**Background**

Utilities and factories that extend a 10 kV cable ring need a walk-in packaged transformer substation. It must arrive tested, stand on a prepared slab and be in service within days. Sites are outdoors, often dusty, with air up to 40 °C. Crews switch and maintain it under a roof, and may have to change the transformer years later.

**Goals**

- Deliver 1250 kVA at 400 V, 50 Hz, to four outgoing circuits.
- Connect an incoming and an onward ring cable. All cables rise from a trench.
- Let nobody reach a 10 kV cable connection before it is disconnected and earthed.
- If a fault cuts one phase of the transformer's supply, open the other two.
- Let the transformer roll out on 820 mm gauge without lifting the roof, with 75 mm free on each side.

**Constraints**

- Network fault level 20 kA for one second; impulse level 75 kV.
- Plot 6.0 x 8.2 m.
- Each road load at most 3.0 m wide and 3.5 m high; each crane lift at most 6 t.
- Transformer losses at most 16 kW at full load; cooling air may leave at most 20 K warmer than it enters.
- Snow 1.5 kN/m²; enclosure IP23.
- No fluorinated gas.
- Any liquid spill must reach the site's buried vessel, which takes a G3 pipe.
- 40 substations a year, at a works cost of at most 65,000 euro each.

We have a machine shop, plastics and rubber moulding, core and coil winding, sheet-metal and structural fabrication, a foundry partner and a paint line. Suppliers offer forgings, extrusions, building products, cables, instruments and electrical apparatus.

---

## What the ratings ask for

Full load is 1250 kVA / (√3 x 10 kV) = 72 A on one side and 1250 kVA / (√3 x 0.4 kV) = 1804 A on the other. The 1804 A path is the costly one, so it must be short. The ring path carries other substations' current too, so I size it for 630 A.

At the limits of 16 kW and 20 K the room needs 16,000 / (1.06 x 1005 x 20) = 0.75 m³/s, or 2700 m³/h, at the fan, where air that entered at 40 °C leaves at 60 °C. That is fan duty.

## A building wider than the road

| Choice | Alternative | Why it loses | Taken |
|---|---|---|---|
| Shape | One narrow hall | 38.5 m² of floor at the 3.0 m road limit is 12.8 m long; the plot has 8.2 m | Two modules side by side |
| Roof | Fall toward the joint | Water collects on the site-made seam | Ridge over the joint, 2.5° fall outward |
| Transformer | Dry type | Dusty cooling air passes over its windings | Sealed oil type |
| Oil expansion | Separate expansion vessel | Adds height, pipework and a breather | Fins that flex |
| 10 kV switching | Vacuum breakers | Three breakers with relays strain the cost limit | Air load-break switches, with fuses for the transformer |
| Walls | Own cladding on studs | Many more pieces to cut and weld | Bought 100 mm sandwich panels |

Each module is about 2.7 m wide over its fittings. Two fire-rated partitions make three rooms across both modules: 10 kV in front, the transformer in the middle, 400 V at the rear. The 10 kV cubicles stand in one module and the 400 V board in the other. The board backs onto the transformer room, so the heavy bars go straight through the partition.

The transformer travels separately. The heavier module is then about 5.2 t and the transformer 3.6 t, both estimates to be weighed.

## Frame and roof

The long sills are 140 x 140 x 4 hollow sections and eave beams 140 x 180 x 4. Sawn stock needs no tooling at 40 a year.

Folded 3 mm rafters taper with the roof. The most loaded carries 1.5 kN/m² x 1.115 m = 1.67 N/mm over 2355 mm, about 48 MPa at its worst section. The 3 mm roof sheets work harder: across a clear 1060 mm, welded at both edges, bending gives 0.0015 x 1060² / 12 / 1.5 = 93.6 MPa against a yield of 235 MPa. Sheets of 2 mm would reach 211 MPa, which leaves too little for the usual load factor of 1.5.

## Getting heat out and the transformer through

Air enters by 60 louvres in the gate, crosses the transformer and leaves through a fan over the opposite door. If the louvres throttle the fan from its rated 3900 to 2900 m³/h, 14.5 kW warms air of 40 °C by 17 K.

The gate opening is 1470 mm and the transformer 1223 mm wide over its fins. The hooks of the safety barrier stand 40 mm into the opening on each side, which leaves 83 mm.

## Core, coils and a tank that breathes

The stepped core has 45,720 mm². With 14 turns at 231 V, flux is 231 / (4.44 x 50 x 14 x 0.0457) = 1.63 T, or about 1.7 T in the steel itself. The low-voltage coil is copper foil 500 x 1.1, at 3.3 A/mm².

Between 20 and 100 °C, 750 litres of oil grow by 750 x 0.00075 x 80 = 45 litres. The 1.5 mm fins bulge to take it. Grids stop the 320 mm deep side fins after 2.2 mm a face, and the end fins are only 165 mm deep. The fins give 44 m² of surface.

A stainless insert in the lid surrounds the four low-voltage bushings, so that no magnetic steel closes round a single phase.

## Switches that don't trust the hand

Each pole breaks in two places on one cast-epoxy rotor. Only a spring joins the lever to the rotor, so the blades snap over however slowly the lever moves.

Between the switch disc and the earthing lever's disc lies a sliding bar 227.6 mm long, in a gap of 213.6 mm. It always sits in one notch, so only one of the two can close. The earthing lever lies across the cable-room door until the earth is on; with the door open, a sprung bolt keeps it on.

A blown fuse's striker lifts a bar over all three fuses. That turns a latch, and a second spring opens the rotor.

## Copper sized by current

Main 400 V bars are 100 x 10: 1804 / 1000 = 1.8 A/mm². The 10 kV bars are 50 x 6. Where no spanner reaches behind a lap, a tapped steel plate takes the bolts.

## Materials and processes

| Pieces | Material | Process and what it asks |
|---|---|---|
| Sills, posts, beams | S235 | Sawn hollow sections; straight saw cuts |
| Gables, rafters, roof, cabinets | S235 | Laser and bend; one thickness per piece |
| Ridge cap | Galvanised steel | Roll formed in two lengths |
| Tank and fins | S235 | Cut, corrugated, seam-welded |
| Core | Grain-oriented steel | Sheared strips, five widths |
| Coils | Copper, paper | Wound |
| Press rings, lead duct | Laminated pressboard | Routed; open grooves |
| Bars | Copper ETP | Sawn or bent flat bar, drilled |
| Switch and earthing blades | CuCr1Zr | Bent, slit into fingers |
| Rotor | Epoxy | Cast round blades and journals |
| Shafts, hubs, bearings | Steel, bronze | Turned |
| Decks, bar supports | GPO-3 | Routed sheet |

Bought: panels, breakers, fuses, post insulators, cable terminations, flexible links, fan, instruments, locks, hinges and the gate stay.

## Order of assembly

1. Weld the bases, lay the wool, close the floors; weld frames and roofs; paint.
2. Fit ceilings, partitions, services, walls and doors.
3. Slide both cabinet rows in through the open sides; fit the bars and main breaker.
4. On site, set and bolt the modules, foam the fire stops, fit the ridge cap and earth straps.
5. Roll in the filled transformer, chock it, connect its links and cables, hang the gate.

## Check against the brief

- **Power and circuits:** 1250 kVA, two ring connections and four 630 A feeders provided, all cabled through the floor from the trench; temperature rise to be tested in air of 40 °C.
- **20 kA for one second:** missed to earth, otherwise to be tested. The thinnest ring contact has 198 mm², or 101 A/mm². The 95 mm² earthing braids would see 211 A/mm² if the whole fault went to earth, and a ring cable's 25 mm² screen lead 800 A/mm²; these are the weak points. The braids and the earth bar's lead to the frame must grow to 185 mm², or 108 A/mm² against the usual 143, which counts from 30 °C and is less in a warm cubicle. Their bends, lugs and ties have to be laid out afresh for that size. The screens and their leads must be sized for the network's earth-fault current.
- **75 kV impulse:** to be tested. Fuse-clip studs leave 120 mm of the 130 mm insulators.
- **Plot:** met with gate and doors shut, about 5.4 x 7.34 m on 6.0 x 8.2 m; open, they swing past its edge. That stays open: the buyer must be asked for the ground beside the plot, as escape doors must swing outward.
- **Road:** met, about 2.7 m wide and 3.14 m high without the ridge cap, or 3.29 m on the 150 mm timbers that the oil outlet will need; the limits are 3.0 and 3.5 m.
- **Lift:** to be weighed; 5.2 t estimated, of which the third millimetre of the roof sheets is 19.6 m² x 7.85 kg = 154 kg.
- **Transformer exchange:** met, 820 mm gauge and 83 mm a side where 75 mm is asked.
- **Losses:** estimated 14.5 kW, to be tested.
- **Air rise:** estimated 17 K, to be tested.
- **Snow:** met by calculation, to be load-tested. With the usual load factor the 3 mm roof sheets reach 1.5 x 93.6 = 140 MPa against 235; at 2 mm they would reach 316 MPa.
- **IP23:** to be tested.
- **Access only when earthed:** met at the cubicles by the door interlock; missed at the transformer's bushings, which only a locked gate, a barrier and a mesh guard protect. The gate and the room's door need locks that hold their keys until shut. The feeder's earthing shaft must free those keys only when on, and stay locked there until both are back.
- **Loss of one phase:** three-pole trip provided; its action is to be tested.
- **No fluorinated gas:** met; the switches and the main breaker break in air, and the transformer holds mineral oil.
- **Spills:** missed for small ones. The pan keeps the first 320 litres or so, which must be pumped out; only the rest runs through the G3 pipe to the vessel. The pan must fall to a flush outlet. Both then hang below the sills, so the slab needs a recess under them and the module must ride on timbers.
- **Cost:** not costed. Sawn sections, bought panels and fused air switches serve it, but parts and hours must be priced against the 65,000 euro before release.
- **Volume:** most pieces need no tool of their own at 40 a year; a few, such as the cast rotor and the rolled ridge cap, do.
- **Arriving tested, in service within days:** not shown. Both modules and the transformer need a routine test plan for the works, and the site steps, with their cable terminations and final tests, a timed schedule.

Trade-offs I can't leave as they are:

- The three personnel doors have no stays and must not stand open in a gale. Each needs a stay with a hold-open catch.
- The hand can slow the earthing switch. An indicator shows a live ring cable, but nothing locks the lever against one. A spring alone must close the switch, even onto a live cable, and the sliding bar and the door's interlock must then work on its shaft instead of the lever.
- The service supply stays live when the main breaker is open. It needs its own lockable isolator on the board's front.
- No internal-arc class is claimed; that and the switches' making and breaking need type tests. All must be passed before the first delivery.

The model that follows doesn't contain these changes yet. It can't be released until all of them are made.

design.py (build123d, millimetres) builds the pieces and their assembly, and ends with product, the parts list, where each made piece names the folder of its shop programs. Its other words: bodies: what moves as one, the first standing still; joins: how the copies of a body hold; joints: a tree, each at 0 in the pose drawn; stops: copies that meet at the end of a range; loops: pins that close a linkage; followers: pushed along until they touch; springs: their two ends; order: each copy with the way it comes from, and how far; show: about six seconds of the product at work; carries: the load of its use; yearly: how many are made in a year; spec: the ratings, loads, sizes and flows of such a product; drives: what moves each axis; tools: tool points with their payload; harnesses: wires and cables with their ends, holds and runs, cut to length; fills: oil, gas, sand, potting or vacuum in a vessel, not drawn. Part 1 of 8:

FILE: design.py
"""Block packaged transformer substation, 1250 kVA, 10/0.4 kV, in two sandwich-panel modules.

The gate module (+x) holds the transformer and the LV board, the door module (-x) the MV cubicles.
From front (-y) to rear, two partitions divide both into MV room, transformer room and LV room.
"""
from math import asin, atan2, cos, degrees, dist, hypot, radians, sin, tan

from build123d import *


HEX = {6: (10, 4, 5.2), 8: (13, 5.3, 6.8), 10: (16, 6.4, 8.4), 12: (18, 7.5, 10.8), 16: (24, 10, 14.8), 20: (30, 12.5, 18)}  # flats, head, nut

# ---------------------------------------------------------------- sizes: building
WIDTH, LENGTH, EAVE, PITCH = 2640, 7300, 2995, 2.5  # one module; the roof's pitch in degrees
JOINT = 10  # gap between the modules
WALL = 4  # of the frame's hollow sections
RAIL, BEAM = 140, 180  # the two sides of the frame's sections
CORNER_W = 200
FLOOR, FLOOR_T = RAIL, 4
SOFFIT = EAVE - BEAM
CEILING = 2923  # top of the ceiling panels
X_IN, X_OUT, Y_END = JOINT / 2 + RAIL, WIDTH - RAIL, LENGTH / 2 - BEAM
FLOOR_W, X_MID = X_OUT - X_IN, (X_IN + X_OUT) / 2
BAY_W = WIDTH - CORNER_W - X_IN
X_BAY = X_IN + BAY_W / 2

GATE_Y, GATE_W, GATE_H, GATE_POST = -375, 1470, 2230, 100
DOOR_W, DOOR_H, DOOR_POST, HEAD = 900, 2100, 80, 60
DOOR_Y = Y_END - DOOR_POST - DOOR_W / 2
GAUGE = 820  # transformer rails
JOIST_W, JOIST_H = 60, 120
JOIST_Z = FLOOR - FLOOR_T - JOIST_H
TRACK_Y = [GATE_Y - GAUGE / 2, GATE_Y + GAUGE / 2]
FRONT_JOISTS = [TRACK_Y[0] - y for y in (600, 1405, 2060)]  # under the partition, the cabinets' front plinth and the aisle
REAR_JOISTS = [TRACK_Y[1] + y for y in (600, 1200, 1955, 2710)]
MV_WALL, LV_WALL = FRONT_JOISTS[0], REAR_JOISTS[0]  # middles of the partitions
BELLY_T, BELLY_STRIP, PAN_T, PAN_Z = 1.5, 1000, 3, 4
OUTLET_D, OUTLET_THREAD, OUTLET_H = 100, 87.9, 80  # socket G3

RECESS, PANEL_T, SKIN = 40, 100, 0.6
PANEL_H = SOFFIT - FLOOR
END_PANEL, WIDE_PANEL, NARROW_PANEL = BAY_W / 2, 1130, 750
RIBS, RIB_DEPTH, RIB_W = 9, 2, 60
RIB_PITCH = END_PANEL / RIBS
PANEL_PLAY, PANEL_LAP, BAY_SEAL_W = 8, 20, 40  # room for the weldment's error round each bay, and the tape that fills it
SCREW_SPACING = {END_PANEL: 8 * RIB_PITCH, WIDE_PANEL: 800, NARROW_PANEL: 500}
BAR_H, BAR_T, BAR_LAP = 80, 4, 4  # flats behind the panels
PANEL_SCREW, PANEL_CLEAR = 6, 6.6
SHEET_SCREW, SHEET_PILOT, SHEET_CLEAR = 4.8, 3.6, 5.5
RIVET_D, RIVET_HOLE, RIVET_RELIEF, PLAQUE_T, FITTING_T = 4.8, 5, 8, 2, 3
CEILING_N, CEILING_X0, CEILING_X1, CEILING_EDGE = 5, 90, X_OUT - 10, 28
CEILING_W, CEILING_L, RAFTER_Z = 1385, CEILING_X1 - CEILING_X0, CEILING + 10
CEILING_YS = [(k - (CEILING_N - 1) / 2) * CEILING_W for k in range(CEILING_N)]
CEILING_SCREWS, LEDGE_W, RIDGE_STOP_T, GABLE_STOP_W = 800, 60, 25, 50  # stops: the fire-stop foam round the ceiling
PARTITION_T, PARTITION_L, PARTITION_H, STUD = 80, 2483, 1335, 80  # they leave 8 at the wall and 13 at the ceiling
PARTITION_X, PARTITION_SCREWS = JOINT / 2 + PARTITION_L / 2, 1000

ROOF_T, ROOF_RUN, OVERHANG, DRIP = 3, 2630, 20, 25
ROOF_RIB_Y = [480, 1440, 2560]
ROOF_RIB_W, ROOF_RIB_H, ROOF_RIB_L = 60, 40, 2430
LIFT_Y = (ROOF_RIB_Y[1] + ROOF_RIB_Y[2]) / 2
LIFT_L, LIFT_THREAD, EAVE_PAD, RIDGE_PAD = 200, 24, (110, 60), (80, 35)  # pads: wide, high
EAVE_PAD_X, RIDGE_PAD_X, PAD_PLAY = WIDTH - 65, 65, 0.4
CAP_T, CAP_TOP, CAP_FOOT, CAP_EDGE, FILLER_L = 1, 3175, 140, 190, 50
CAP_L, CAP_STRAP = LENGTH / 2 + OVERHANG - 4, 200
CAP_YS = [s * (LENGTH / 2 + OVERHANG) / 2 for s in (-1, 1)]
CAP_RIVET_RUN, CAP_RIVETS, CAP_RIVET_PITCH = 2475, 3, 1600  # up the slope from the eave; in each edge of a length; apart along the ridge
POCKET_W, POCKET_H, POCKET_R, TIE_Z, TIE_DEPTH, TIE_HOLE = 100, 210, 10, [140, 2765], 50, 22
LASH_Y, LASH_Z, LASH_HOLE, LASH_BAR = [-1870, -1680, 1680, 1870], [38, 2880], 22, (20, 40)
JOINT_SEAL_W, JOINT_SEAL_T, JOINT_SEAL_Y, JOINT_SEAL_Z = 60, 15, Y_END + 50, [RAIL - 40, CEILING + 40]
EARTH_X, EARTH_Z, EARTH_DEPTH, EARTH_LEAN = [320, -2170], 235, 24, 20

LEAF_T, LEAF_GAP, LEAF_LAP, SEAL_T, LEAF_SKIN = 40, 5, 15, 4, 2
LEAF_FACE = -SEAL_T - LEAF_SKIN
GATE_SILL, GATE_SEAM, GATE_RAIL_Z = 80, 375, 1180
GATE_HINGE_Z, DOOR_HINGE_Z, SWING = [400, 2060], [450, 1950], 120
HINGE_R, SMALL_HINGE_R, DOG_SWING = 14, 6, 130  # the large hinges' dogs meet only past the stroke of the stay's buffer
STAY_L, STAY_ARM, STAY_SLIDER = 750, (25, 5), (12, 22)  # the gate's stay; slider: neck and head
STAY_TRACK, STAY_WALL, STAY_DROP, STAY_BUFFER = (30, 24), 3, 11, 100  # drop: of the track under the head
STAY_PIVOT, STAY_Y = (GATE_W / 2 - 400, 85), LEAF_T - SEAL_T + STAY_TRACK[0] / 2
LOUVRE_L, LOUVRE_W, LOUVRE_H, LOUVRE_PITCH, LOUVRE_ROWS = 430, 28, 10, 40, 10
LOUVRE_X, LOUVRE_Z, MESH_W = [-370, 120], [190, 725, 1925], 950
LOUVRE_MID, BANK_H = sum(LOUVRE_X) / 2, LOUVRE_ROWS * LOUVRE_PITCH
BOLT_X, BOLT_Z, BOLT_THROW, BOLT_CASE, BOLT_H, BOLT_T = -570, 1245, 70, 240, 40, 10
HANDLE_D, HANDLE_THREAD, HANDLE_OUT, HANDLE_DROP, HANDLE_BEND = 12, 12, 50, 85, 18
HANDLE_ROOT = BOLT_T / 2 - 1
DEADBOLT_THROW, KEEPER_Y, KEEPER_T, KEEPER_L = 35, LEAF_T - SEAL_T + 16, 6, 60
BARRIER_Y, BARRIER_Z, HOOK_W = 108, FLOOR + 1160, 40
SENSOR_D, SENSOR_L, SENSOR_IN, SENSOR_Y = 18, 80, 100, 22  # in the heads of the transformer room's leaves
SIGN_X, KNOB_AT, KEY_AT, KEY_HOLE = -35, (-120, 1370), (-580, 1355), 33
LOCK_X, LOCK_Z, KEY_FACE, PULL_Z, PULL_L = -DOOR_W / 2 + 70, 1150, -LEAF_T - LEAF_SKIN - 8, 1300, 150
PLAQUE_Y, PLAQUE_Z, PLAQUE, PLAQUE_RIVETS, VENT_D, COWL_D = 2780, 1990, 215, 170, 100, 135
BEACON_Y, BEACON_Z, SWITCH_Z, CONDUIT_Z, FITTING_SCREWS = -1320, 1670, 1500, 1010, 150
FITTING_PLATE_Z, CONDUIT_D, CONDUIT_BORE, CONDUIT_BEND, CONDUIT_STAND, GROMMET_LIP = 1860, 20, 17, 60, 22, 3
CONDUIT_TOP, LOCK_POST_Y, POST_ENTRY_Z = SWITCH_Z - 45, GATE_Y - (GATE_W + GATE_POST) / 2, 2700
CONDUIT_DROP, CONDUIT_REACH = CONDUIT_TOP - CONDUIT_Z, LOCK_POST_Y - GATE_POST / 2 - GROMMET_LIP - BEACON_Y
FAN_Z, FAN_D, FAN_SCREWS, FAN_MOTOR_END = 2555, 410, 430, 170
GUARD_Z, GUARD_RIM, GUARD_NOTCH = (FLOOR + 20, 2300), 30, (200, 520)  # notch: wide, high
ENTRY_L, ENTRY_W, ENTRY_RIM, GLAND_T = 380, 200, 30, 3  # cable openings in the floor
PLINTH_W, PLINTH_H, PLINTH_IN = 80, 40, 45  # channels under the cabinets
TRACK_W, TRACK_H, TRACK_T = 80, 25, 5

# ---------------------------------------------------------------- sizes: 230 V circuits
ROOM_TOP, CEILING_X = CEILING - PANEL_T, (CEILING_X0 + CEILING_X1) / 2
MV_FACE, LV_FACE = MV_WALL - PARTITION_T / 2, LV_WALL + PARTITION_T / 2  # of the partitions, toward the switch rooms
SERVICE_X, LAMP_X, DROP_X, HEATER_X = 350, 510, 150, 600  # from the module joint
HEATER_Z, HEATER_SCREWS, LAMP_SCREWS, DETECTOR_OFFSET = 550, 640, 600, 520
LAMP_YS = CEILING_YS[::2]
DETECTOR_YS, LAMP_ENTRIES = ([y - offset for y in LAMP_YS] for offset in (DETECTOR_OFFSET, LAMP_SCREWS / 2 - 40))
SERVICE_Z, SERVICE_W, SERVICE_H, SERVICE_D, SERVICE_T, COVER_LAP = 1900, 500, 400, 62, 1.5, 22
COVER_SCREW_Y, LARGE_ENTRY, SMALL_ENTRY = SERVICE_D - 10, 44, 20
DIN_W, DIN_H, DIN_T, POLE, DEVICE_H, DEVICE_Z, STRIP_H, STRIP_Z = 35, 15, 1.5, 17.8, 90, -120, 50, 0
DIN_FLOOR, WIRE_DEPTH, TERMINAL, WAY_PITCH, STRIP_L = SERVICE_T + DIN_H, 16, 6, 33, 430
DEVICES = ["Isolator", "Heating breaker", "Circuit breaker", "Circuit breaker", "Circuit breaker", "Fan relay"]
DEVICE_X = [(k - (len(DEVICES) - 1) / 2) * POLE for k in range(len(DEVICES))]
MAIN_DUCT, BRANCH_DUCT, DUCT_WALL, DUCT_SCREW_IN, MAIN_SCREW_OFFSET = 60, 36, 2, 150, 250
DROP_Z, FAN_DUCT_Y, GATE_DUCT_X, SUPPLY_Y = 650, 340, 200, 1150
ROOM_DUCTS = {"MV room": (DETECTOR_YS[0] - 60, MV_FACE), "Middle room": (MV_FACE + PARTITION_T, LV_FACE - PARTITION_T), "LV room": (LV_FACE, LAMP_YS[2] + 320)}
MAIN_SCREW_YS = [y + MAIN_SCREW_OFFSET for y in CEILING_YS] + [DETECTOR_YS[0] + 100]
BRANCH_L, SUPPLY_SLANT = 2050, 50  # slant: the thick supply cable leaves the duct through a slot
RISER_Z, DROP_TOP = SERVICE_Z + SERVICE_H / 2 + GROMMET_LIP, SERVICE_Z - SERVICE_H / 2 - GROMMET_LIP
RISER_L, DROP_L = ROOM_TOP - MAIN_DUCT - RISER_Z, DROP_TOP - DROP_Z

# ---------------------------------------------------------------- sizes: transformer
TX_X = 1280
TX_Z = FLOOR + TRACK_T
WHEEL_D, WHEEL_W, AXLE_D, FORK_TOP, FORK_T, FORK_W = 120, 46, 24, 132, 6, 60
CHOCK_X, CHOCK_LEG, CHOCK_T, CHOCK_W, CHOCK_BOLT = GAUGE / 2 + WHEEL_D / 2, 80, 12, 60, 45
TANK_L, TANK_W, TANK_FLOOR, TANK_FLOOR_T, BELT_H, BELT_T = 1400, 580, 190, 8, 105, 4
FIN_T, FIN_GAP, FIN_PITCH, FIN_H, FIN_RIM = 1.5, 6, 45, 950, 15
SIDE_FINS, END_FINS = (31, 320), (13, 165)  # count, depth
GRID_T, GRID_PLAY, GRID_RAIL, GRID_MARGIN, GRID_DEPTHS = 2, 2.2, 30, 70, [110, 215]  # play: how far a fin's face bulges before it meets a grid
RIM_Z, RIM_W, RIM_T, GASKET_T, LID_T = TANK_FLOOR + 2 * BELT_H + FIN_H, 60, 12, 5, 10
LID_Z, SQUEEZE = RIM_Z + RIM_T + GASKET_T, 1  # each gasket is cut that much thicker than it sits
LID_TOP = LID_Z + LID_T
LID_BOLTS = [((k - 4) * (TANK_L + 72) / 8, s * (TANK_W / 2 + 36)) for k in range(9) for s in (-1, 1)]
LID_BOLTS += [(s * (TANK_L / 2 + 36), k * (TANK_W + 72) / 4) for k in (-1, 0, 1) for s in (-1, 1)]
CORE_STEPS = [(240, 41), (215, 67), (180, 89), (135, 107), (80, 120)]  # strip width, half the stack
YOKE_H, CORE_Y = CORE_STEPS[0][0], CORE_STEPS[-1][1]
LIMB_PITCH, WINDOW_H, CORE_FOOT, END_RING = 440, 580, 20, 40
LIMB_X = [-LIMB_PITCH, 0, LIMB_PITCH]
WINDOW_Z = TANK_FLOOR + CORE_FOOT + YOKE_H
COIL_R = [128, 135, 160, 173, 210]  # former, LV winding, barrier, MV winding
DUCT, DUCTS, STRIP_W, LV_DUCT_R, MV_DUCT_R, BULGE = 5, 12, 10, [147.5], [184.5, 198.5], 13  # oil ducts; the outer rings are longer by the bulge, over the finish bar
LV_TURNS, LV_FOIL, MV_TURNS, MV_STRIP = 14, 1.1, 636, [7, 2]
COIL_H, MV_SETBACK, RING_SEAT_R, OIL_GROOVE = WINDOW_H - 2 * END_RING, 10, COIL_R[3] + BULGE + 1.5, (30, 12)
COIL_TOP = WINDOW_Z + END_RING + COIL_H
CLAMP_L, CLAMP_H, CLAMP_W, CLAMP_T = 1320, 160, 55, 8
YOKE_ROD_X, HANGER_X, HANGER_W, HANGER_T, TIE_ROD_Y = 575, 630, 60, 15, 154
LV_PITCH, LV_BUSHING_Y, MV_BUSHING_Y, MV_BUSHING_X = 130, 216, -170, [-300, 0, 300]
LV_X = [-LV_PITCH, 0, LV_PITCH]
NEUTRAL_X, RISER_X = 2 * LV_PITCH, LV_X[::-1]  # the LV board faces the other way: its L1 is on the right
LEAD_W, LEAD_T, LEAD_RISE, STAR_Z, STEM_FLATS, STEM_LAP, STEM_BOLT_Z = 60, 10, 22, -100, 32, 80, LID_Z - 85
INSERT, CLAMP_GAP, STAR_LAP, STAR_LAP_Z = (530, 130), 12, (150, 174), -20
FLAG_Z, FLAG_H, FLAG_T, FLAG_BOSS, FLAG_SLIT, PINCH_BOLTS = LID_TOP + 114, 160, 20, 60, 3, [(-36, 20), (36, 20)]
STEM_D, STEM_PITCH, STEM_TOP, STEM_THREAD = 42, 3, 154, 68
CUSHION, LV_SEAL, MV_SEAL = 2, (58, 6), (24, 6)  # stem seals: the washer under a cap; the ring in its recess, across and high
MV_STUDS = [(61.5 * cos(radians(a)), 61.5 * sin(radians(a))) for a in (45, 135, 225, 315)]  # tank hole 24/250
SEAT_T, MV_PORCELAIN_H, MV_CAP_H, LV_PORCELAIN_H, LV_CAP_H, SOCKET_H = 3, 255, 16, 67, 16, 25
MV_PORCELAIN_FOOT, MV_STEM_D, MV_STEM_HEAD, MV_STEM_TOP = -75, 12, (24, 6), 320
MV_LUG_Z = LID_TOP + SEAT_T + MV_PORCELAIN_H + CUSHION + MV_CAP_H + HEX[12][2]
LID_SOCKETS = [(560, -170), (560, 190), (-540, 190), (-540, -170)]
TAP_X, LUG_X, LUG_EYES, DRAIN_Z = 200, 675, 500, TANK_FLOOR + BELT_H / 2
DRAIN_X, DRAIN_L, DRAIN_BORE, COCK_D, COCK_Z = TANK_L / 2 + BELT_T + SOCKET_H, 80, 14, 26, 38
STEM_COLLAR, FLAG_THREAD, FLANGE_H, CLAMP_TOP, CLAMP_RING = -LID_T - SEAT_T - 30, 44, 20, 28, (42, 69, 76)  # ring: lip, heel, rim
LEAD_WAY, CLEAT_HOLES, AXLE_PLAY, HANGER_HOLE = LEAD_W + 6, (11, 28), 0.3, 25
TAPS, TAP_PITCH, TAP_GROUP_X, TAP_STUD_Y, TAP_STUD_Z = 6, 30, [-240, 0, 240], -48, -65
CLEAT_T, TAP_LEAD_X, TAP_LEAD_Y, DELTA_X, DELTA_Y = 20, [-420, -20, 420], -255, 150, -200
CLEAT_L, CLEAT_Y = 2 * (LIMB_PITCH + DELTA_X) + 36, (TAP_LEAD_Y - 25, -CORE_Y - CLAMP_W - 4)
DELTA_LEAD_D, TAP_LEAD_D, LEAD_DUCT, LEAD_GROOVE, LEAD_DUCT_X, LEAD_DUCT_Y = 11, 9, (24, 20), 14, (-130, 440), -224  # the leads are measured over their paper
SKID_W, SKID_H, SKID_EARTH_Y, FLOOR_LUG = 140, TANK_FLOOR - TANK_FLOOR_T - FORK_TOP, -440, (2050, -1050)

# ---------------------------------------------------------------- sizes: MV cubicles
CASE_T, CASE_FLANGE, CASE_DOOR_T, CASE_BEND, BASE_T = 2, 40, 20, 3, 4
CAM_L, CASE_LOCK_SCREW, HINGE_PIP, HINGE_PIP_Z = 32, 58, 7, -15
MV_W, MV_D, MV_H, MV_DOOR_TOP = 750, 800, 2350, 1238
DOOR_LIFT, DOOR_HOOK, DOOR_HOOK_Z, MV_HANDLE_Z = 11, (16, 30), [MV_DOOR_TOP / 2 + (k - 3.5) * 150 for k in range(8)], 850  # hook: deep, high
ARC_VENT, ARC_VENT_Y, FLAP_T, FLAP_LAP = (640, 380), 50, 0.5, 20
MV_X = [-500 - k * MV_W for k in range(3)]  # transformer feeder, onward line, incoming line
MV_BACK = MV_FACE - 10
POLE_Y = [-190, -400, -610]  # poles 210 apart
INSULATOR_H, INSULATOR_Z, INSULATOR_OFFSET, BRACKET_W = 130, [890, 1250, 1950], 34, 130
BRACKET_X = -MV_W / 2 + CASE_T + BRACKET_W
CONTACT_X = BRACKET_X + INSULATOR_H
MV_BAR_W, MV_BAR_T, TONGUE_W, MV_BUS_Z = 50, 6, 70, 2150
COMB_T, COMB_RIM, COMB_X = 10, 30, [k * MV_W / 4 for k in (-3, -1, 1, 3)]
ROTOR_X, ROTOR_Z, SHAFT_STEP = -70, 1600, 250
EARTH_SHAFT_X, EARTH_SHAFT_Z = ROTOR_X + SHAFT_STEP, ROTOR_Z - SHAFT_STEP
SHAFTS, SLIDER_AT = [(ROTOR_X, ROTOR_Z), (EARTH_SHAFT_X, EARTH_SHAFT_Z)], (ROTOR_X + SHAFT_STEP / 2, ROTOR_Z - SHAFT_STEP / 2)
BLADE_R, BLADE_W, BLADE_T, BLADE_GAP, BLADE_BENDS, BLADE_SET = 162, 40, 4, 16, (60, 142), 1.1  # set: degrees that each bend is bent further than it sits
EARTH_BLADE_R, EARTH_BLADE_W, EARTH_BLADE_T, EARTH_BLADE_GAP, EARTH_BLADE_BENDS, EARTH_BLADE_SET = 255, 50, 8, 24, (100, 232), 0.8
FINGER_PITCH, SLIT_W, SLIT_SAW, SLIT_STAND, SLIT_RUNOUT = 10, 1.5, 63, 8, 36  # the saw's axis stands off a leaf, and stops short of its first bend
CONTACT_GAP, HORN_R, HORN_ANGLE = 135, (167, 182), 20
CHUTE_W, CHUTE_SLOT, ARC_SLOT, CHUTE_X, CHUTE_ANGLE, CHUTE_SAW = 32, 18, (0.5, 8.5), -15, 36, 125
CHUTE_R = CONTACT_GAP + 2, BLADE_R + 3, HORN_R[1] + 3, 205  # from the rotor: mouth, roof of the blades' slot, roof of the arc slot, back
CHUTE_SCREW, LEAD_IN, TONGUE_ROOT, CHUTE_PLAY = (5, 195), (6, 2.5), 3 * MV_BAR_T, 0.5
UPPER_TONGUE, LOWER_TONGUE, LOWER_FOOT = (ROTOR_Z + CONTACT_GAP, MV_BUS_Z + 25), (EARTH_SHAFT_Z - 50, ROTOR_Z - CONTACT_GAP), (1140, EARTH_SHAFT_Z + 30)
JOURNAL_D, BUSH_D, BOSS_D, BOSS_L, SQUARE, FRONT_T = 25, 30, 45, 25, 17, 8
DRIVE_JOURNAL, DRIVE_SQUARE, DRIVE_COLLAR, DRIVE_CAST_IN, FACE_Y = 32, 22, 45, 40, -MV_D - FRONT_T  # the rotor's driven end
SHOULDER_Y = [-2 * CASE_T - BOSS_L - 0.5, 0.5 - MV_D]
DECK_W, DECK_T, DECK_Z, DECK_TENONS, TENON_W, DECK_PLAY = MV_W - 24, 8, 1402, [-200, 200], 80, 0.4  # the partition over the cable room
DECK_VENT, DECK_VENTS, DECK_VENT_PITCH, DECK_VENT_Y = (120, 10), 39, 17, [-85, -295, -505, -715]
CABLE_SHAFT_Z, CABLE_SHAFT_END, BLOCK_T, BLOCK_H, TIE_CRANK_R, TIE_CRANK_Y = 780, -715, 25, 80, 50, -672  # the feeder's second earthing shaft
BLOCK_Y, TERMINAL_TONGUE = CABLE_SHAFT_END - 0.5 - BLOCK_T / 2, (CABLE_SHAFT_Z - 50, CABLE_SHAFT_Z + 30)
EARTH_BAR, EARTH_BAR_Z, EARTH_BOSS_L, EARTH_BOSS_X, EARTH_LEAD_X, SCREEN_X = (10, 30), 450, 20, 290, -190, 0
EARTH_BAR_Y, PAD_H, MV_PAD, LV_PAD = -2 * CASE_T - EARTH_BOSS_L - EARTH_BAR[0] / 2, 25, (EARTH_LEAD_X, -420), (-20, -330)
MV_WINDOW, MV_SIDE_BOLTS, PANEL_SCREW_Z = (680, 2005, 2300), [(y, MV_BUS_Z) for y in (-368, 368)], [1300, 1880, 2280]
CLIP_Z, CLIP_STUD, FUSE_STANDOFF, LUG_Z = [835, 1160], 16, 50, 770  # HV clips 292
DISC_R, LEVER_T, LEVER_GAP, LEVER_L, LEVER_W, NOTCH, CRANK_R, SPRING_SPAN = 70, 8, 17.5, 340, 30, 15, 60, 170
HAND_L, HAND_W, HAND_T, HAND_REACH, HAND_STOP_R = 300, 40, 12, 250, 250  # the switch lever; reach: of its grip from the front
TRIP_SPRING_Y, LATCH_Y, ARM_Y, HAND_Y, DISC_Y, SWITCH_SPRING_Y = (FACE_Y - d for d in (22, 33, 43, 52, 66, 112))  # axes of springs, rear faces of plates
NOSE_FLANGE, HUB_D, TRIP_HUB_D, HUB_Y = (80, 3), 60, 75, FACE_Y - 3.3
BUFFER_D, BUFFER_H, BUFFER_STUD, EAR_L, DOOR_EAR_L, EARTH_BUFFER_ANGLE, SWITCH_BUFFER_ANGLE = 50, 80, 16, 90, 105, -10, 207
BUFFER_OFFSET = (BUFFER_D + LEVER_W) / 2
EAR_ANGLE, BUFFER_R = degrees(atan2(BUFFER_OFFSET, EAR_L)), hypot(BUFFER_OFFSET, EAR_L)  # from an ear to the buffer that it meets
LEVER_ANGLES, LEVER_STROKES, ROTOR_STROKE, PIN_D, SLIDER_W, GUIDE_SPAN = [19, -90], [124, -90], 60, 10, 25, 100  # anticlockwise, seen from the front
CRANK_ANGLE = LEVER_ANGLES[0] + 180 + (LEVER_STROKES[0] + ROTOR_STROKE) / 2
LEVER_Y, CRANK_SEAT = FACE_Y - LEVER_GAP, 28
SPRING_Y = LEVER_Y - LEVER_T - CRANK_SEAT
DOOR_BOLT_AT, DOOR_BOLT_THREAD, DOOR_BOLT_THROW, DOOR_TAB = (144, 1252), 16, 16, (144, 162)
JOURNAL_FIT, COLLAR_D, CAST_IN, REAR_JOURNAL, LEVER_SQUARE, LEVER_TAP = JOURNAL_D - 0.1, 36, 30, 22, LEVER_T - 0.5, 22
TOGGLE_D, TOGGLE_WIRE, TOGGLE_COILS, TOGGLE_FREE, HOOK_PIN, HOOK_SEAT, HOOK_END = 36, 5.5, 22, 176, 16, (10, 7), 8  # seat: diameter, width
ANCHOR_FOOT, HOOK_REACH = 25, (HOOK_SEAT[0] + TOGGLE_WIRE) / 2  # reach: from a pin's axis to the middle of the wire behind it
SWITCH_SPRING_D, SWITCH_WIRE, SWITCH_COILS, SWITCH_FREE, SWITCH_PIN, SWITCH_SEAT = 46, 7, 27, 305, 20, (14, 8)
SWITCH_REACH, POINTER_D, POINTER_PROUD = (SWITCH_SEAT[0] + SWITCH_WIRE) / 2, 8, 4
SIGHT, SIGHT_AT, GRIP_D, GRIP_L, GRIP_STUD = 120, (ROTOR_X + 135, ROTOR_Z + 120), 22, 220, 10
INDICATOR_AT, INDICATOR_FACE, INDICATOR_CUTOUT, INDICATOR_DEPTH = (-265, 1340), (96, 48), (92, 44), 20
DRIVE_W, DRIVE_D, DRIVE_T, DRIVE_Z, OVERSHOOT = 674, 140, 1.5, (1276, 2150), 2  # the guard over the levers and springs
PADLOCK_HOLE, PADLOCK_ANGLE = 10, 184  # a shackle through hole and slot keeps the slider in the open switch's disc, or the earth on
ANCHOR_TAP, FRONT_PILOT, FRONT_CLEAR = 20, 5.4, 6.6
BRAID_D, BRAID_Y, BRAID_HOLDS = 15, (-160, -115), (1000, 720)  # where it is brazed and tied to the earthing shaft, and held on the back
FUSE_Z, FUSE_L, FUSE_BODY, FUSE_CAP, FUSE_D = sum(CLIP_Z) / 2, 358, 292, 45, 76  # HV fuse 292
STRIKER_D, STRIKER_L, STRIKER_PROUD, STRIKER_GAP, STRIKER_TRAVEL = 10, 45, 2, 3, 30
STRIKER_X, STRIKER_Z = CONTACT_X + MV_BAR_T + FUSE_STANDOFF, FUSE_Z + FUSE_L / 2 + STRIKER_PROUD
ROLLER_R, ROLLER_D, LATCH_L, LATCH_W, LATCH_BITE, LATCH_STOP_R, LATCH_SWING = 180, 16, 265, 52, 4, 80, 10
TRIP_X, TRIP_Z, LATCH_TOOTH = ROTOR_X - ROLLER_R, ROTOR_Z - LATCH_L, LATCH_L + ROLLER_D / 2
TRIP_HEX, TRIP_RELIEF, TRIP_JOURNAL, TRIP_SEAT, TRIP_SQUARE, TRIP_TAP, TRIP_REAR = 19, 4.5, 16, 18, 10, 18, 8
TRIP_FIT, TRIP_SHOULDERS = TRIP_JOURNAL - 0.1, [1.5 - MV_D, -2 * CASE_T - 1.5]
TRIP_BAR_W, TRIP_BAR_T, TRIP_BAR_LAP, TRIP_BAR_NOTCH = 45, 10, 7, (25, 30)  # lap: past the strikers' axes; notch: deep, wide
TRIP_BAR_AT = (STRIKER_X + TRIP_BAR_LAP - TRIP_BAR_W / 2 - TRIP_X, STRIKER_Z + STRIKER_GAP + TRIP_BAR_T / 2 - TRIP_Z)
DRIVE_R, DRIVE_PIN_D, ARM_W, OVERTRAVEL, ARM_HUB = 120, 16, 36, 1, 100
DRIVE_EAR = 180 - degrees(asin((DRIVE_PIN_D + LEVER_W) / 2 / DRIVE_R))
TRIP_SPRING_D, TRIP_WIRE, TRIP_COILS, TRIP_FREE = 40, 6, 64, 458
TRIP_ANCHOR, DRIVE_PIN, TRIP_REACH = (ROTOR_X + 370, ROTOR_Z + 490), (ROTOR_X - DRIVE_R, ROTOR_Z), (HOOK_SEAT[0] + TRIP_WIRE) / 2
LATCH_SPRING_D, LATCH_WIRE, LATCH_COILS, LATCH_FREE = 16, 1.4, 26, 63
LATCH_PIN_D, LATCH_NECK, LATCH_PIN_AT, LATCH_SPRING_Y, LATCH_ANCHOR = 6, 4, (-8, 145), LATCH_Y - 17, (TRIP_X + 60, TRIP_Z + 145)
LUG_OFFSET, PALM_T, PALM_L, MV_END_L, RING_END_L, END_WALL = 14, 6, 25, 270, 300, 4  # the cables' terminations
MV_CABLE_X, MV_CABLE_Z, MV_CABLE_D = CONTACT_X + MV_BAR_T + LUG_OFFSET, [155, 100, 45], 28
TRANSIT, TRANSIT_AT, TRANSIT_LAP, TRANSIT_Y = (270, 190), (155, 115), 10, (-CASE_T, MV_WALL + PARTITION_T / 2 - MV_BACK)
TRANSIT_WAYS = [(106, 45, 11), (200, 54, 0), (230, 60, 0)]  # x, heading, fall: slanting leaves 270 straight for the termination and a bend of 12 diameters
MV_CABLE_LENGTHS = [(495, 675, 1110, 505, 635), (730, 585, 1425, 505, 635), (950, 560, 1755, 505, 635)]  # free, from hold to hold
CLEAT_RAIL_Z, CLEAT_POST_X, CLEAT_STAND = [950, 1450], 220, 35
MV_ENTRY_Y, RING_CABLE_D, RING_GLANDS, GLAND_PLAY = -310, 38, [130, 0, -130], 12
CABLE_TIE_Z, TIE_BRIDGE, TIE_PLAY = 620, 20, 1  # where the power cables are tied, in the MV and LV cabinets

# ---------------------------------------------------------------- sizes: LV board
LV_W, LV_D, LV_H = 800, 600, 2000
CASE_HINGE_Z = {MV_DOOR_TOP: (150, MV_DOOR_TOP - 150), LV_H: (200, LV_H - 200)}  # by the height of the door
LV_BACK = LV_FACE + 10
CASE_Z = FLOOR + PLINTH_H
BUS_W, BUS_T, BUS_Y, BUS_Z, PEN_Z = 100, 10, -200, [1500, 1685, 1870], 345  # bars at 185 centres
LAP, BAR_END, BAR_HOLE = 50, [20, 60], 13.5  # bar end 100: across, from the end, hole
NUT_PLATE_T, NUT_PLATE_EDGE, BAR_WASHER, PEN_LUG_Z = 12, 15, 28, PEN_Z - 30
ACB_W, ACB_H, ACB_BACK, ACB_FRONT, ACB_Z, ACB_PADS, ACB_PAD_L = 460, 435, -290, -570, 1010, [1150, 1300], 90
ACB_BOLTS = [(x, y) for x in (-250, 250) for y in (-340, -520)]
BRIDGE_Z = CASE_Z + ACB_PADS[0]
BRIDGE_TOP, BRIDGE_DROP_Y, WALL_PLATE_T, NEUTRAL_JOINT_Y = 1930, 420, 6, -110
LINK_Y, LINK_LAP, BRIDGE_SUPPORT_Y, SHELF_W, SHELF_T, SHELF_Z, SHELF_BOLTS = 50, 80, [115, 350], 560, 6, 2060, [(-200, 2025), (200, 2025)]
BRIDGE_X, SHELF_ROOT, TRIP_WIRE_X = TX_X + LV_PITCH / 2, LV_WALL - PARTITION_T / 2 - STUD, 278
ACB_BOLT_Y = ACB_BACK + ACB_PAD_L / 2
BRIDGE_WINDOW, BRIDGE_SCREWS = (600, 140), (660, 200)
MCCB_X, MCCB_Z, MCCB_Y, MCCB_H, MCCB_POLE, MCCB_PAD = [-150, 150], 1100, -520, 275, 70, 20
BRANCH_W, MCCB_BOLT, MCCB_FACE = 40, MCCB_H / 2 + 25, MCCB_PAD + 8
MCCB_SCREWS, MCCB_NOSE = [(-35, -95), (35, 95)], (110, 120)
LV_WINDOW, LV_SIDE_BOLTS, SUPPORT_T = (340, 270, 420, 1425, 1945), [(-210, BUS_Z[1]), (210, BUS_Z[1]), (0, 500)], 20
METER_X, METER_Z, METER_DEPTH, CT_Y, CT_H = [-210, -70, 70, 210], 1750, 50, -45, 110
FUSE_X, FUSE_H, SUPPLY_AT, CONNECTOR_H, DOOR_STUD = 300, 90, (LV_W + 350, -555), 30, (280, 1560)
SHELF_CHANNEL = 60, 40, 8
SUPPLY_FUSE_Y, SUPPLY_FUSE_DROP = ACB_BOLTS[1][1] - SHELF_CHANNEL[0] / 2, 24  # on the front shelf's flange
LOOM_D, CLIP_STAND, HOLD_PITCH, HOLD_SLACK = 15, 10, 140, 3
LOOM_CLIPS = [(LV_W / 2 - CASE_T - CLIP_STAND, -480, 1270), (330, CASE_T + CLIP_STAND - LV_D - CASE_DOOR_T, 1520)]  # at both sides of the door's hinge
LV_ENTRY_Y, PHASE_CABLE_D, PEN_CABLE_D, GLAND_PITCH, PHASE_GLAND_Y, PEN_GLAND_Y = -370, 37, 27, 60, -10, 65
PHASE_GLANDS = [((k - 2.5) * GLAND_PITCH, PHASE_GLAND_Y) for k in range(6)]
PEN_GLANDS = [(x, PEN_GLAND_Y) for x in MCCB_X]
MV_ENTRIES = [(x + MV_CABLE_X, MV_BACK + MV_ENTRY_Y) for x in MV_X[1:]]
LV_ENTRIES = [(TX_X + s * LV_W, LV_BACK - LV_ENTRY_Y) for s in (-1, 1)]


# ---------------------------------------------------------------- sketches and features
PLANES = {"X": (Plane.YZ, 1), "Y": (Plane.XZ, -1), "Z": (Plane.XY, 1)}  # a sketch's axes: y z, x z, x y
CUT, KEEP, FAR = Mode.SUBTRACT, Mode.INTERSECT, 8000
ORIGIN = [(0, 0)]


def grid(us, vs):
    return [(u, v) for u in us for v in vs]


def pair(apart, middle=0):
    return [middle - apart / 2, middle + apart / 2]


def polar(r, angle, about=(0, 0)):
    return about[0] + r * cos(radians(angle)), about[1] + r * sin(radians(angle))


def roof_z(x):
    """Height of the roof's underside at x from the ridge."""
    return EAVE + (WIDTH - x) * tan(radians(PITCH))


def outline(points, r=0):
    with BuildSketch() as s:
        with BuildLine():
            Polyline(*points, close=True)
        make_face()
        if r:
            fillet(s.vertices(), r)
    return s.sketch


def rects(w, h, at=ORIGIN, r=0):
    with BuildSketch() as s:
        with Locations(*at):
            RectangleRounded(w, h, r) if r else Rectangle(w, h)
    return s.sketch


def circles(d, at=ORIGIN):
    with BuildSketch() as s:
        with Locations(*at):
            Circle(d / 2)
    return s.sketch


def slots(length, w, at=ORIGIN, angle=0):
    with BuildSketch() as s:
        with Locations(*at):
            SlotCenterToCenter(length, w, rotation=angle)
    return s.sketch


def arc_slot(r, start, sweep, w, about=(0, 0)):
    with BuildSketch() as s:
        with BuildLine(mode=Mode.PRIVATE):
            arc = CenterArc(about, r, start, sweep)
        SlotArc(arc, w)
    return s.sketch


def hexagon(flats, angle=0):
    with BuildSketch() as s:
        RegularPolygon(flats / 2, 6, major_radius=False, rotation=angle)
    return s.sketch


def wedge(r, start, end):
    """A sector that covers the circle of radius r between two angles."""
    return outline([(0, 0), *(polar(2 * r, start + (end - start) * k / 4) for k in range(5))])


def box_section(w, h, wall=WALL, at=(0, 0)):
    with BuildSketch() as s:
        with Locations(at):
            RectangleRounded(w, h, 2 * wall)
            RectangleRounded(w - 2 * wall, h - 2 * wall, wall, mode=CUT)
    return s.sketch


def channel_section(w, h, wall, turn=0):
    """The back lies along the first axis, centred; the flanges stand h high."""
    a, b = w / 2, w / 2 - wall
    corners = [(-a, 0), (a, 0), (a, h), (b, h), (b, wall), (-b, wall), (-b, h), (-a, h)]
    return outline(corners).rotate(Axis.Z, turn)


def fold(points, t, r=None):
    """Section of a strip of thickness t, bent along the middle line through points with inside radius r, or with one for each bend."""
    radii = [inside + t / 2 for inside in (r if isinstance(r, list) else [r or t] * len(points))]
    p = [Vector(*q) for q in points]
    ways = [(b - a).normalized() for a, b in zip(p, p[1:])]
    lefts = [Vector(-w.Y, w.X) for w in ways]
    with BuildSketch() as s:
        with BuildLine():
            for side in (t / 2, -t / 2):
                here = p[0] + lefts[0] * side
                for corner, radius, a, b, m, n in zip(p[1:], radii, ways, ways[1:], lefts, lefts[1:]):
                    angle = atan2(a.cross(b).Z, a.dot(b))
                    back, inward = radius * tan(abs(angle) / 2), radius if angle > 0 else -radius
                    centre = corner - a * back + m * inward
                    start, crown, end = (centre + v * (side - inward) for v in (m, (m + n).normalized(), n))
                    Line(here, start)
                    ThreePointArc(start, crown, end)
                    here = end
                Line(here, p[-1] + lefts[-1] * side)
            for k in (0, -1):
                Line(p[k] + lefts[k] * t / 2, p[k] - lefts[k] * t / 2)
        make_face()
    return s.sketch


def prism(axis, sketch, start, end, mode=Mode.ADD):
    """Extrudes a sketch along an axis of the part that is being built."""
    plane, sign = PLANES[axis]
    extrude(plane.offset(sign * start) * sketch, amount=end - start, dir=plane.z_dir * sign, mode=mode)


def block(xs, ys, zs, mode=Mode.ADD):
    prism("Z", rects(abs(xs[1] - xs[0]), abs(ys[1] - ys[0]), [(sum(xs) / 2, sum(ys) / 2)]), *zs, mode)


def holes(axis, d, at=ORIGIN, start=-FAR, end=FAR):
    if at:
        prism(axis, circles(d, at), start, end, CUT)


def turned(profile, axis="Z", r=0):
    """Revolves (radius, height) corners about an axis; r rounds the corners between the two end faces."""
    with BuildSketch() as s:
        add(outline(profile))
        if r:
            heights, bore = [h for _, h in profile], min(q for q, _ in profile)
            fillet([v for v in s.vertices() if min(heights) + 0.1 < v.Y < max(heights) - 0.1 and v.X > bore + 0.1], r)
    revolve(Plane.XZ * s.sketch if axis == "Z" else s.sketch, axis=Axis.Z if axis == "Z" else Axis.Y)


def centre_hole(end, inward):
    return [(1.75, end), (0, end + 3 * inward)]


def tray(w, h, depth, t, middle=0, r=None):
    """A sheet with its face on y = 0 and four edges folded toward +y; the corners are relieved."""
    a, b, m, relief = (w - t) / 2, (h - t) / 2, t / 2, 3 * t + 2 * (r or t)
    prism("Z", fold([(-a, depth), (-a, m), (a, m), (a, depth)], t, r), *pair(h - relief, middle))
    prism("X", fold([(depth, middle - b), (m, middle - b), (m, middle + b), (depth, middle + b)], t, r), *pair(w - relief))


def length_of(axis, section, start, end, *drilled):
    """A length of one section, or a flat blank; drilled: the arguments of holes() for each pattern."""
    with BuildPart() as p:
        prism(axis, section, start, end)
        for pattern in drilled:
            holes(*pattern)
    return p.part


def ring(outer, bore, high, axis="Z"):
    return length_of(axis, circles(outer), 0, high, (axis, bore))


# ---------------------------------------------------------------- standard parts
def make_bolt(d, length):
    with BuildPart() as p:
        prism("Z", hexagon(HEX[d][0]), 0, HEX[d][1])
        prism("Z", circles(d), -length, 0)
    return p.part


def make_washer_bolt(d, length, washer):
    with BuildPart() as p:
        turned([(0, -length), (d / 2, -length), (d / 2, 0), (washer / 2, 0), (washer / 2, 2), (HEX[d][0] / 2, 3), (0, 3)])
        prism("Z", hexagon(HEX[d][0]), 3, 3 + HEX[d][1])
    return p.part


def make_nut(d, flats=None, high=None):
    return length_of("Z", hexagon(flats or HEX[d][0]), 0, high or HEX[d][2], ("Z", d))


def make_washer_nut(d, washer):
    """Nut with a captive conical washer."""
    with BuildPart() as p:
        turned([(0, 0), (washer / 2, 0), (washer / 2, 2), (0.75 * d, 3), (0, 3)])
        prism("Z", hexagon(HEX[d][0]), 2, 3 + HEX[d][2])
        holes("Z", d)
    return p.part


def make_flange_screw(d, length):
    with BuildPart() as p:
        prism("Z", circles(2.3 * d), 0, 1.5)
        prism("Z", hexagon(HEX[d][0]), 1.5, 1.5 + HEX[d][1])
        prism("Z", circles(d), -length, 0)
    return p.part


def make_rod(d, length):
    return length_of("Z", circles(d), -length, 0)


def make_pan_screw(d, length, head, high):
    with BuildPart() as p:
        turned([(0, -length), (d / 2, -length), (d / 2, 0), (head / 2, 0), (head / 2, high / 2), (head / 3, high), (0, high)])
    return p.part


def make_panel_screw(length):
    with BuildPart() as p:
        turned([(0, -length), (PANEL_SCREW / 2, -length), (PANEL_SCREW / 2, 0), (8, 0), (8, 2), (0, 2)])
        prism("Z", hexagon(10), 2, 6)
    return p.part


# ---------------------------------------------------------------- base
def make_side_sill():
    return length_of("Y", box_section(RAIL, RAIL), -Y_END, Y_END, ("X", LASH_HOLE, grid(LASH_Y, [LASH_Z[0] - RAIL / 2]), 0))


def make_joint_sill():
    return length_of("Y", box_section(RAIL, RAIL), -Y_END, Y_END)


def make_end_sill():
    return length_of("X", box_section(BEAM, RAIL), *pair(BAY_W))


def make_joist():
    return length_of("X", channel_section(JOIST_H, JOIST_W, WALL, -90), *pair(FLOOR_W))


def chock_bolts(x=0, ys=(0,)):
    return grid([x + CHOCK_X + CHOCK_BOLT], ys)


def make_track_bearer():
    return length_of("X", box_section(TRACK_W, JOIST_H, 8), *pair(FLOOR_W), ("Z", 10, chock_bolts(TX_X - X_MID), 0))


def make_oil_pan():
    """Seam-welded between the sills. It keeps 320 litres; more runs over the outlet's rim, and by a pipe to the oil vessel under the base"""
    half, top = (LV_WALL - MV_WALL - JOIST_W - PAN_T) / 2, FLOOR - FLOOR_T - PAN_Z
    section = fold([(-half, top), (-half, PAN_T / 2), (half, PAN_T / 2), (half, top)], PAN_T)
    return length_of("X", section, *pair(FLOOR_W), ("Z", OUTLET_D + 0.2))


def make_pan_outlet():
    return ring(OUTLET_D, OUTLET_THREAD, OUTLET_H)


def deck(y0, y1, t, entries=None, screw_hole=0):
    """A layer of the floor between two lines across the module, with the MV or LV cable openings."""
    with BuildPart() as p:
        prism("Z", rects(FLOOR_W, y1 - y0), 0, t)
        if entries == "MV":
            prism("Z", rects(ENTRY_W, ENTRY_L, [(x + X_MID, y - (y0 + y1) / 2) for x, y in MV_ENTRIES], 10), 0, t, CUT)
            screws = [(x + X_MID + v, y - (y0 + y1) / 2 + u) for x, y in MV_ENTRIES for u, v in entry_screws()]
        if entries == "LV":
            prism("Z", rects(ENTRY_L, ENTRY_W, [(x - X_MID, y - (y0 + y1) / 2) for x, y in LV_ENTRIES], 10), 0, t, CUT)
            screws = [(x - X_MID + u, y - (y0 + y1) / 2 + v) for x, y in LV_ENTRIES for u, v in entry_screws()]
        if entries and screw_hole:
            holes("Z", screw_hole, screws)
    return p.part


def entry_screws():
    return grid(pair(ENTRY_L + ENTRY_RIM), pair(ENTRY_W + ENTRY_RIM))


def make_front_floor():
    return deck(-Y_END, MV_WALL, FLOOR_T)


def make_mv_floor():
    return deck(-Y_END, MV_WALL, FLOOR_T, "MV", screw_hole=6)


def make_middle_floor():
    return deck(MV_WALL, LV_WALL, FLOOR_T)


def make_drain_floor():
    """Its slots let spilt oil into the pan"""
    with BuildPart() as p:
        add(deck(MV_WALL, LV_WALL, FLOOR_T))
        prism("Z", slots(240, 20, grid(range(-1000, 1001, 200), [-680, -160, 160, 680]), 90), 0, FLOOR_T, CUT)
        holes("Z", 11, chock_bolts(TX_X - X_MID, pair(GAUGE)))
    return p.part


def make_rear_floor():
    return deck(LV_WALL, Y_END, FLOOR_T)


def make_lv_floor():
    return deck(LV_WALL, Y_END, FLOOR_T, "LV", screw_hole=6)

def make_front_belly_sheet():
    return deck(-Y_END, MV_WALL, BELLY_T)


def make_mv_belly_sheet():
    """The outer of the door module's two lengths of coil"""
    with BuildPart() as p:
        add(deck(-Y_END, Y_END, BELLY_T, "MV"))
        block((FLOOR_W / 2 - BELLY_STRIP, FLOOR_W), pair(LENGTH), (0, BELLY_T), CUT)
    return p.part


def make_joint_belly_sheet():
    return length_of("Z", rects(BELLY_STRIP, 2 * Y_END), 0, BELLY_T)


def make_lv_belly_sheet():
    return deck(LV_WALL, Y_END, BELLY_T, "LV")


def floor_bays(end):
    """Clear width and middle of each bay from a partition to the front (-1) or rear (1) sill."""
    ys = [*(REAR_JOISTS if end > 0 else FRONT_JOISTS), end * (Y_END + JOIST_W / 2)]
    return [(abs(b - a) - JOIST_W, (a + b) / 2) for a, b in zip(ys, ys[1:])]


def make_floor_wool(end, bay, entries=None):
    return deck(*pair(*floor_bays(end)[bay]), JOIST_H, entries, screw_hole=12)


def make_track():
    return length_of("X", channel_section(TRACK_W, TRACK_H, TRACK_T), X_IN - TX_X, X_OUT - TX_X, ("Z", 11, chock_bolts()))


def make_wheel_stop():
    leg, t = CHOCK_LEG, CHOCK_T
    return length_of("Y", outline([(0, 0), (leg, 0), (leg, t), (t, t), (t, leg), (0, leg)]), *pair(CHOCK_W))


def make_wheel_chock():
    with BuildPart() as p:
        add(make_wheel_stop())
        holes("Z", 11, [(CHOCK_BOLT, 0)])
    return p.part


def plinth(w):
    """A channel, back up, under a row of three cabinets w wide."""
    return length_of("X", channel_section(PLINTH_W, PLINTH_H, 8, 180), *pair(3 * w - 140), ("Z", 10, grid([-w, 0, w], [0])))


def make_mv_plinth():
    return plinth(MV_W)


def make_lv_plinth():
    return plinth(LV_W)


def entry_cover(play, *cables):
    """cables: the diameter and the places of each size."""
    blank = rects(ENTRY_L + 2 * ENTRY_RIM, ENTRY_W + 2 * ENTRY_RIM, r=8)
    return length_of("Z", blank, 0, GLAND_T, ("Z", 6.6, entry_screws()), *(("Z", d + play, at) for d, at in cables))


def make_gland_sheet(play=0):
    """Gasket and cable membrane in one; it holds the cables clear of the plate's edges, and they are bedded in sealant"""
    return entry_cover(play, (RING_CABLE_D, grid(RING_GLANDS, [0])))


def make_gland_plate():
    """Aluminium, so that no steel closes round a single core"""
    return make_gland_sheet(GLAND_PLAY)


def make_lv_gland_sheet(play=0):
    return entry_cover(play, (PHASE_CABLE_D, PHASE_GLANDS), (PEN_CABLE_D, PEN_GLANDS))


def make_lv_gland_plate():
    return make_lv_gland_sheet(GLAND_PLAY)


# ---------------------------------------------------------------- upper frame and roof
def post_under_roof(w, x):
    """A post at x from the ridge, its top sawn to the roof's pitch."""
    prism("Z", box_section(w, BEAM), 0, roof_z(0))
    prism("Y", outline([(-w, roof_z(x - w)), (w, roof_z(x + w)), (w, FAR), (-w, FAR)]), -BEAM, BEAM, CUT)


def make_corner_post():
    with BuildPart() as p:
        post_under_roof(CORNER_W, WIDTH - CORNER_W / 2)
    return p.part


def make_right_joint_post():
    """The pockets give a spanner its way to the bolts that tie the modules."""
    with BuildPart() as p:
        post_under_roof(RAIL, X_IN - RAIL / 2)
        prism("Y", rects(POCKET_W, POCKET_H, grid([0], TIE_Z), POCKET_R), -BEAM, 0, CUT)
        holes("X", TIE_HOLE, grid([TIE_DEPTH - BEAM / 2], TIE_Z), end=0)
    return p.part


def make_left_joint_post():
    with BuildPart() as p:
        add(make_right_joint_post())
        mirror(about=Plane.XZ, mode=Mode.REPLACE)
    return p.part


def make_tie_spacer():
    return length_of("Z", rects(JOINT, 50), TIE_Z[0] - 60, TIE_Z[1] + 60, ("X", TIE_HOLE, grid([0], TIE_Z)))


def make_eave_beam():
    return length_of("Y", box_section(RAIL, BEAM), -Y_END, Y_END, ("X", LASH_HOLE, grid(LASH_Y, [LASH_Z[1] - SOFFIT - BEAM / 2]), 0))


def make_ridge_beam():
    screws = [(CEILING_X0 + CEILING_EDGE - X_IN + RAIL / 2, y) for middle in CEILING_YS for y in pair(CEILING_SCREWS, middle)]
    return length_of("Y", box_section(RAIL, BEAM), -Y_END, Y_END, ("Z", PANEL_SCREW, screws, -BEAM, 0))


def make_ceiling_ledge():
    """The outer edges of the ceiling panels lie on it"""
    return length_of("Y", rects(LEDGE_W, BAR_T, [(-LEDGE_W / 2, -BAR_T / 2)]), -Y_END, Y_END)


def make_lashing_bar():
    """Plug-welded inside a sill or eave beam; it takes the bolts of the transport brackets"""
    t, w = LASH_BAR
    return length_of("Y", rects(t, w), LASH_Y[0] - w, LASH_Y[-1] + w, ("X", 20, grid(LASH_Y, [0])))


def tapered_channel(x0, x1, bottom, flange, t):
    """Folded channel from x0 to x1 from the ridge: web on y = 0, level lower flange, upper one under the roof."""
    with BuildPart() as p:
        for inset, mode in ((0, Mode.ADD), (t, CUT)):
            ends, drop = pair(x1 - x0 + 20 + inset), inset / cos(radians(PITCH))
            with BuildPart(mode=mode) as form:
                tops = [(x, roof_z((x0 + x1) / 2 + x) - bottom - drop) for x in reversed(ends)]
                prism("Y", outline([*grid(ends, [inset]), *tops]), inset, flange + inset)
                fillet(form.faces().sort_by(Axis.Y)[0].edges().sort_by(SortBy.LENGTH)[-2:], 2 * t - inset)
        block(pair(x1 - x0), (0, flange), (0, FAR), KEEP)
    return p.part


def make_right_gable():
    """The end wall's panels are screwed to the lip of its lower flange"""
    m, lip, screws = WALL / 2, RAIL + WALL / 2, run_screws([END_PANEL] * 2)
    with BuildPart() as p:
        add(tapered_channel(X_IN, X_IN + BAY_W, SOFFIT, RAIL + 20, WALL))
        block(pair(BAY_W), (RAIL / 2, BEAM), (0, WALL), CUT)
        prism("X", fold([(RAIL / 2, m), (lip, m), (lip, -BAR_H)], WALL), *pair(BAY_W))
        holes("Y", PANEL_SCREW, grid(screws, [-BAR_H / 2]))
    return p.part


def make_left_gable():
    with BuildPart() as p:
        add(make_right_gable())
        mirror(about=Plane.XZ, mode=Mode.REPLACE)
    return p.part


def make_rafter():
    return tapered_channel(X_IN, X_OUT, RAFTER_Z, ROOF_RIB_W, 3)


def cap_rivets(middles=CAP_YS):
    return [y + (k - (CAP_RIVETS - 1) / 2) * CAP_RIVET_PITCH for y in middles for k in range(CAP_RIVETS)]


def roof_sheet(y0, y1, pads=False):
    """x runs down the slope to the eave at 0, where the edge is folded down as a drip."""
    edge, middle = OVERHANG - ROOF_T / 2, (y0 + y1) / 2
    with BuildPart() as p:
        prism("Y", fold([(-ROOF_RUN, ROOF_T / 2), (edge, ROOF_T / 2), (edge, -DRIP)], ROOF_T), *pair(y1 - y0))
        holes("Z", RIVET_HOLE, [(-CAP_RIVET_RUN, y - middle) for y in cap_rivets() if y0 < y < y1])
        if pads:
            for x, (w, _) in ((EAVE_PAD_X, EAVE_PAD), (RIDGE_PAD_X, RIDGE_PAD)):
                prism("Z", rects(w + PAD_PLAY, LIFT_L + PAD_PLAY, [((x - WIDTH) / cos(radians(PITCH)), 0)]), 0, ROOF_T, CUT)
    return p.part


def make_middle_roof_sheet():
    return roof_sheet(-ROOF_RIB_Y[0], ROOF_RIB_Y[1])


def make_right_roof_sheet():
    return roof_sheet(-ROOF_RIB_Y[1], -ROOF_RIB_Y[0])
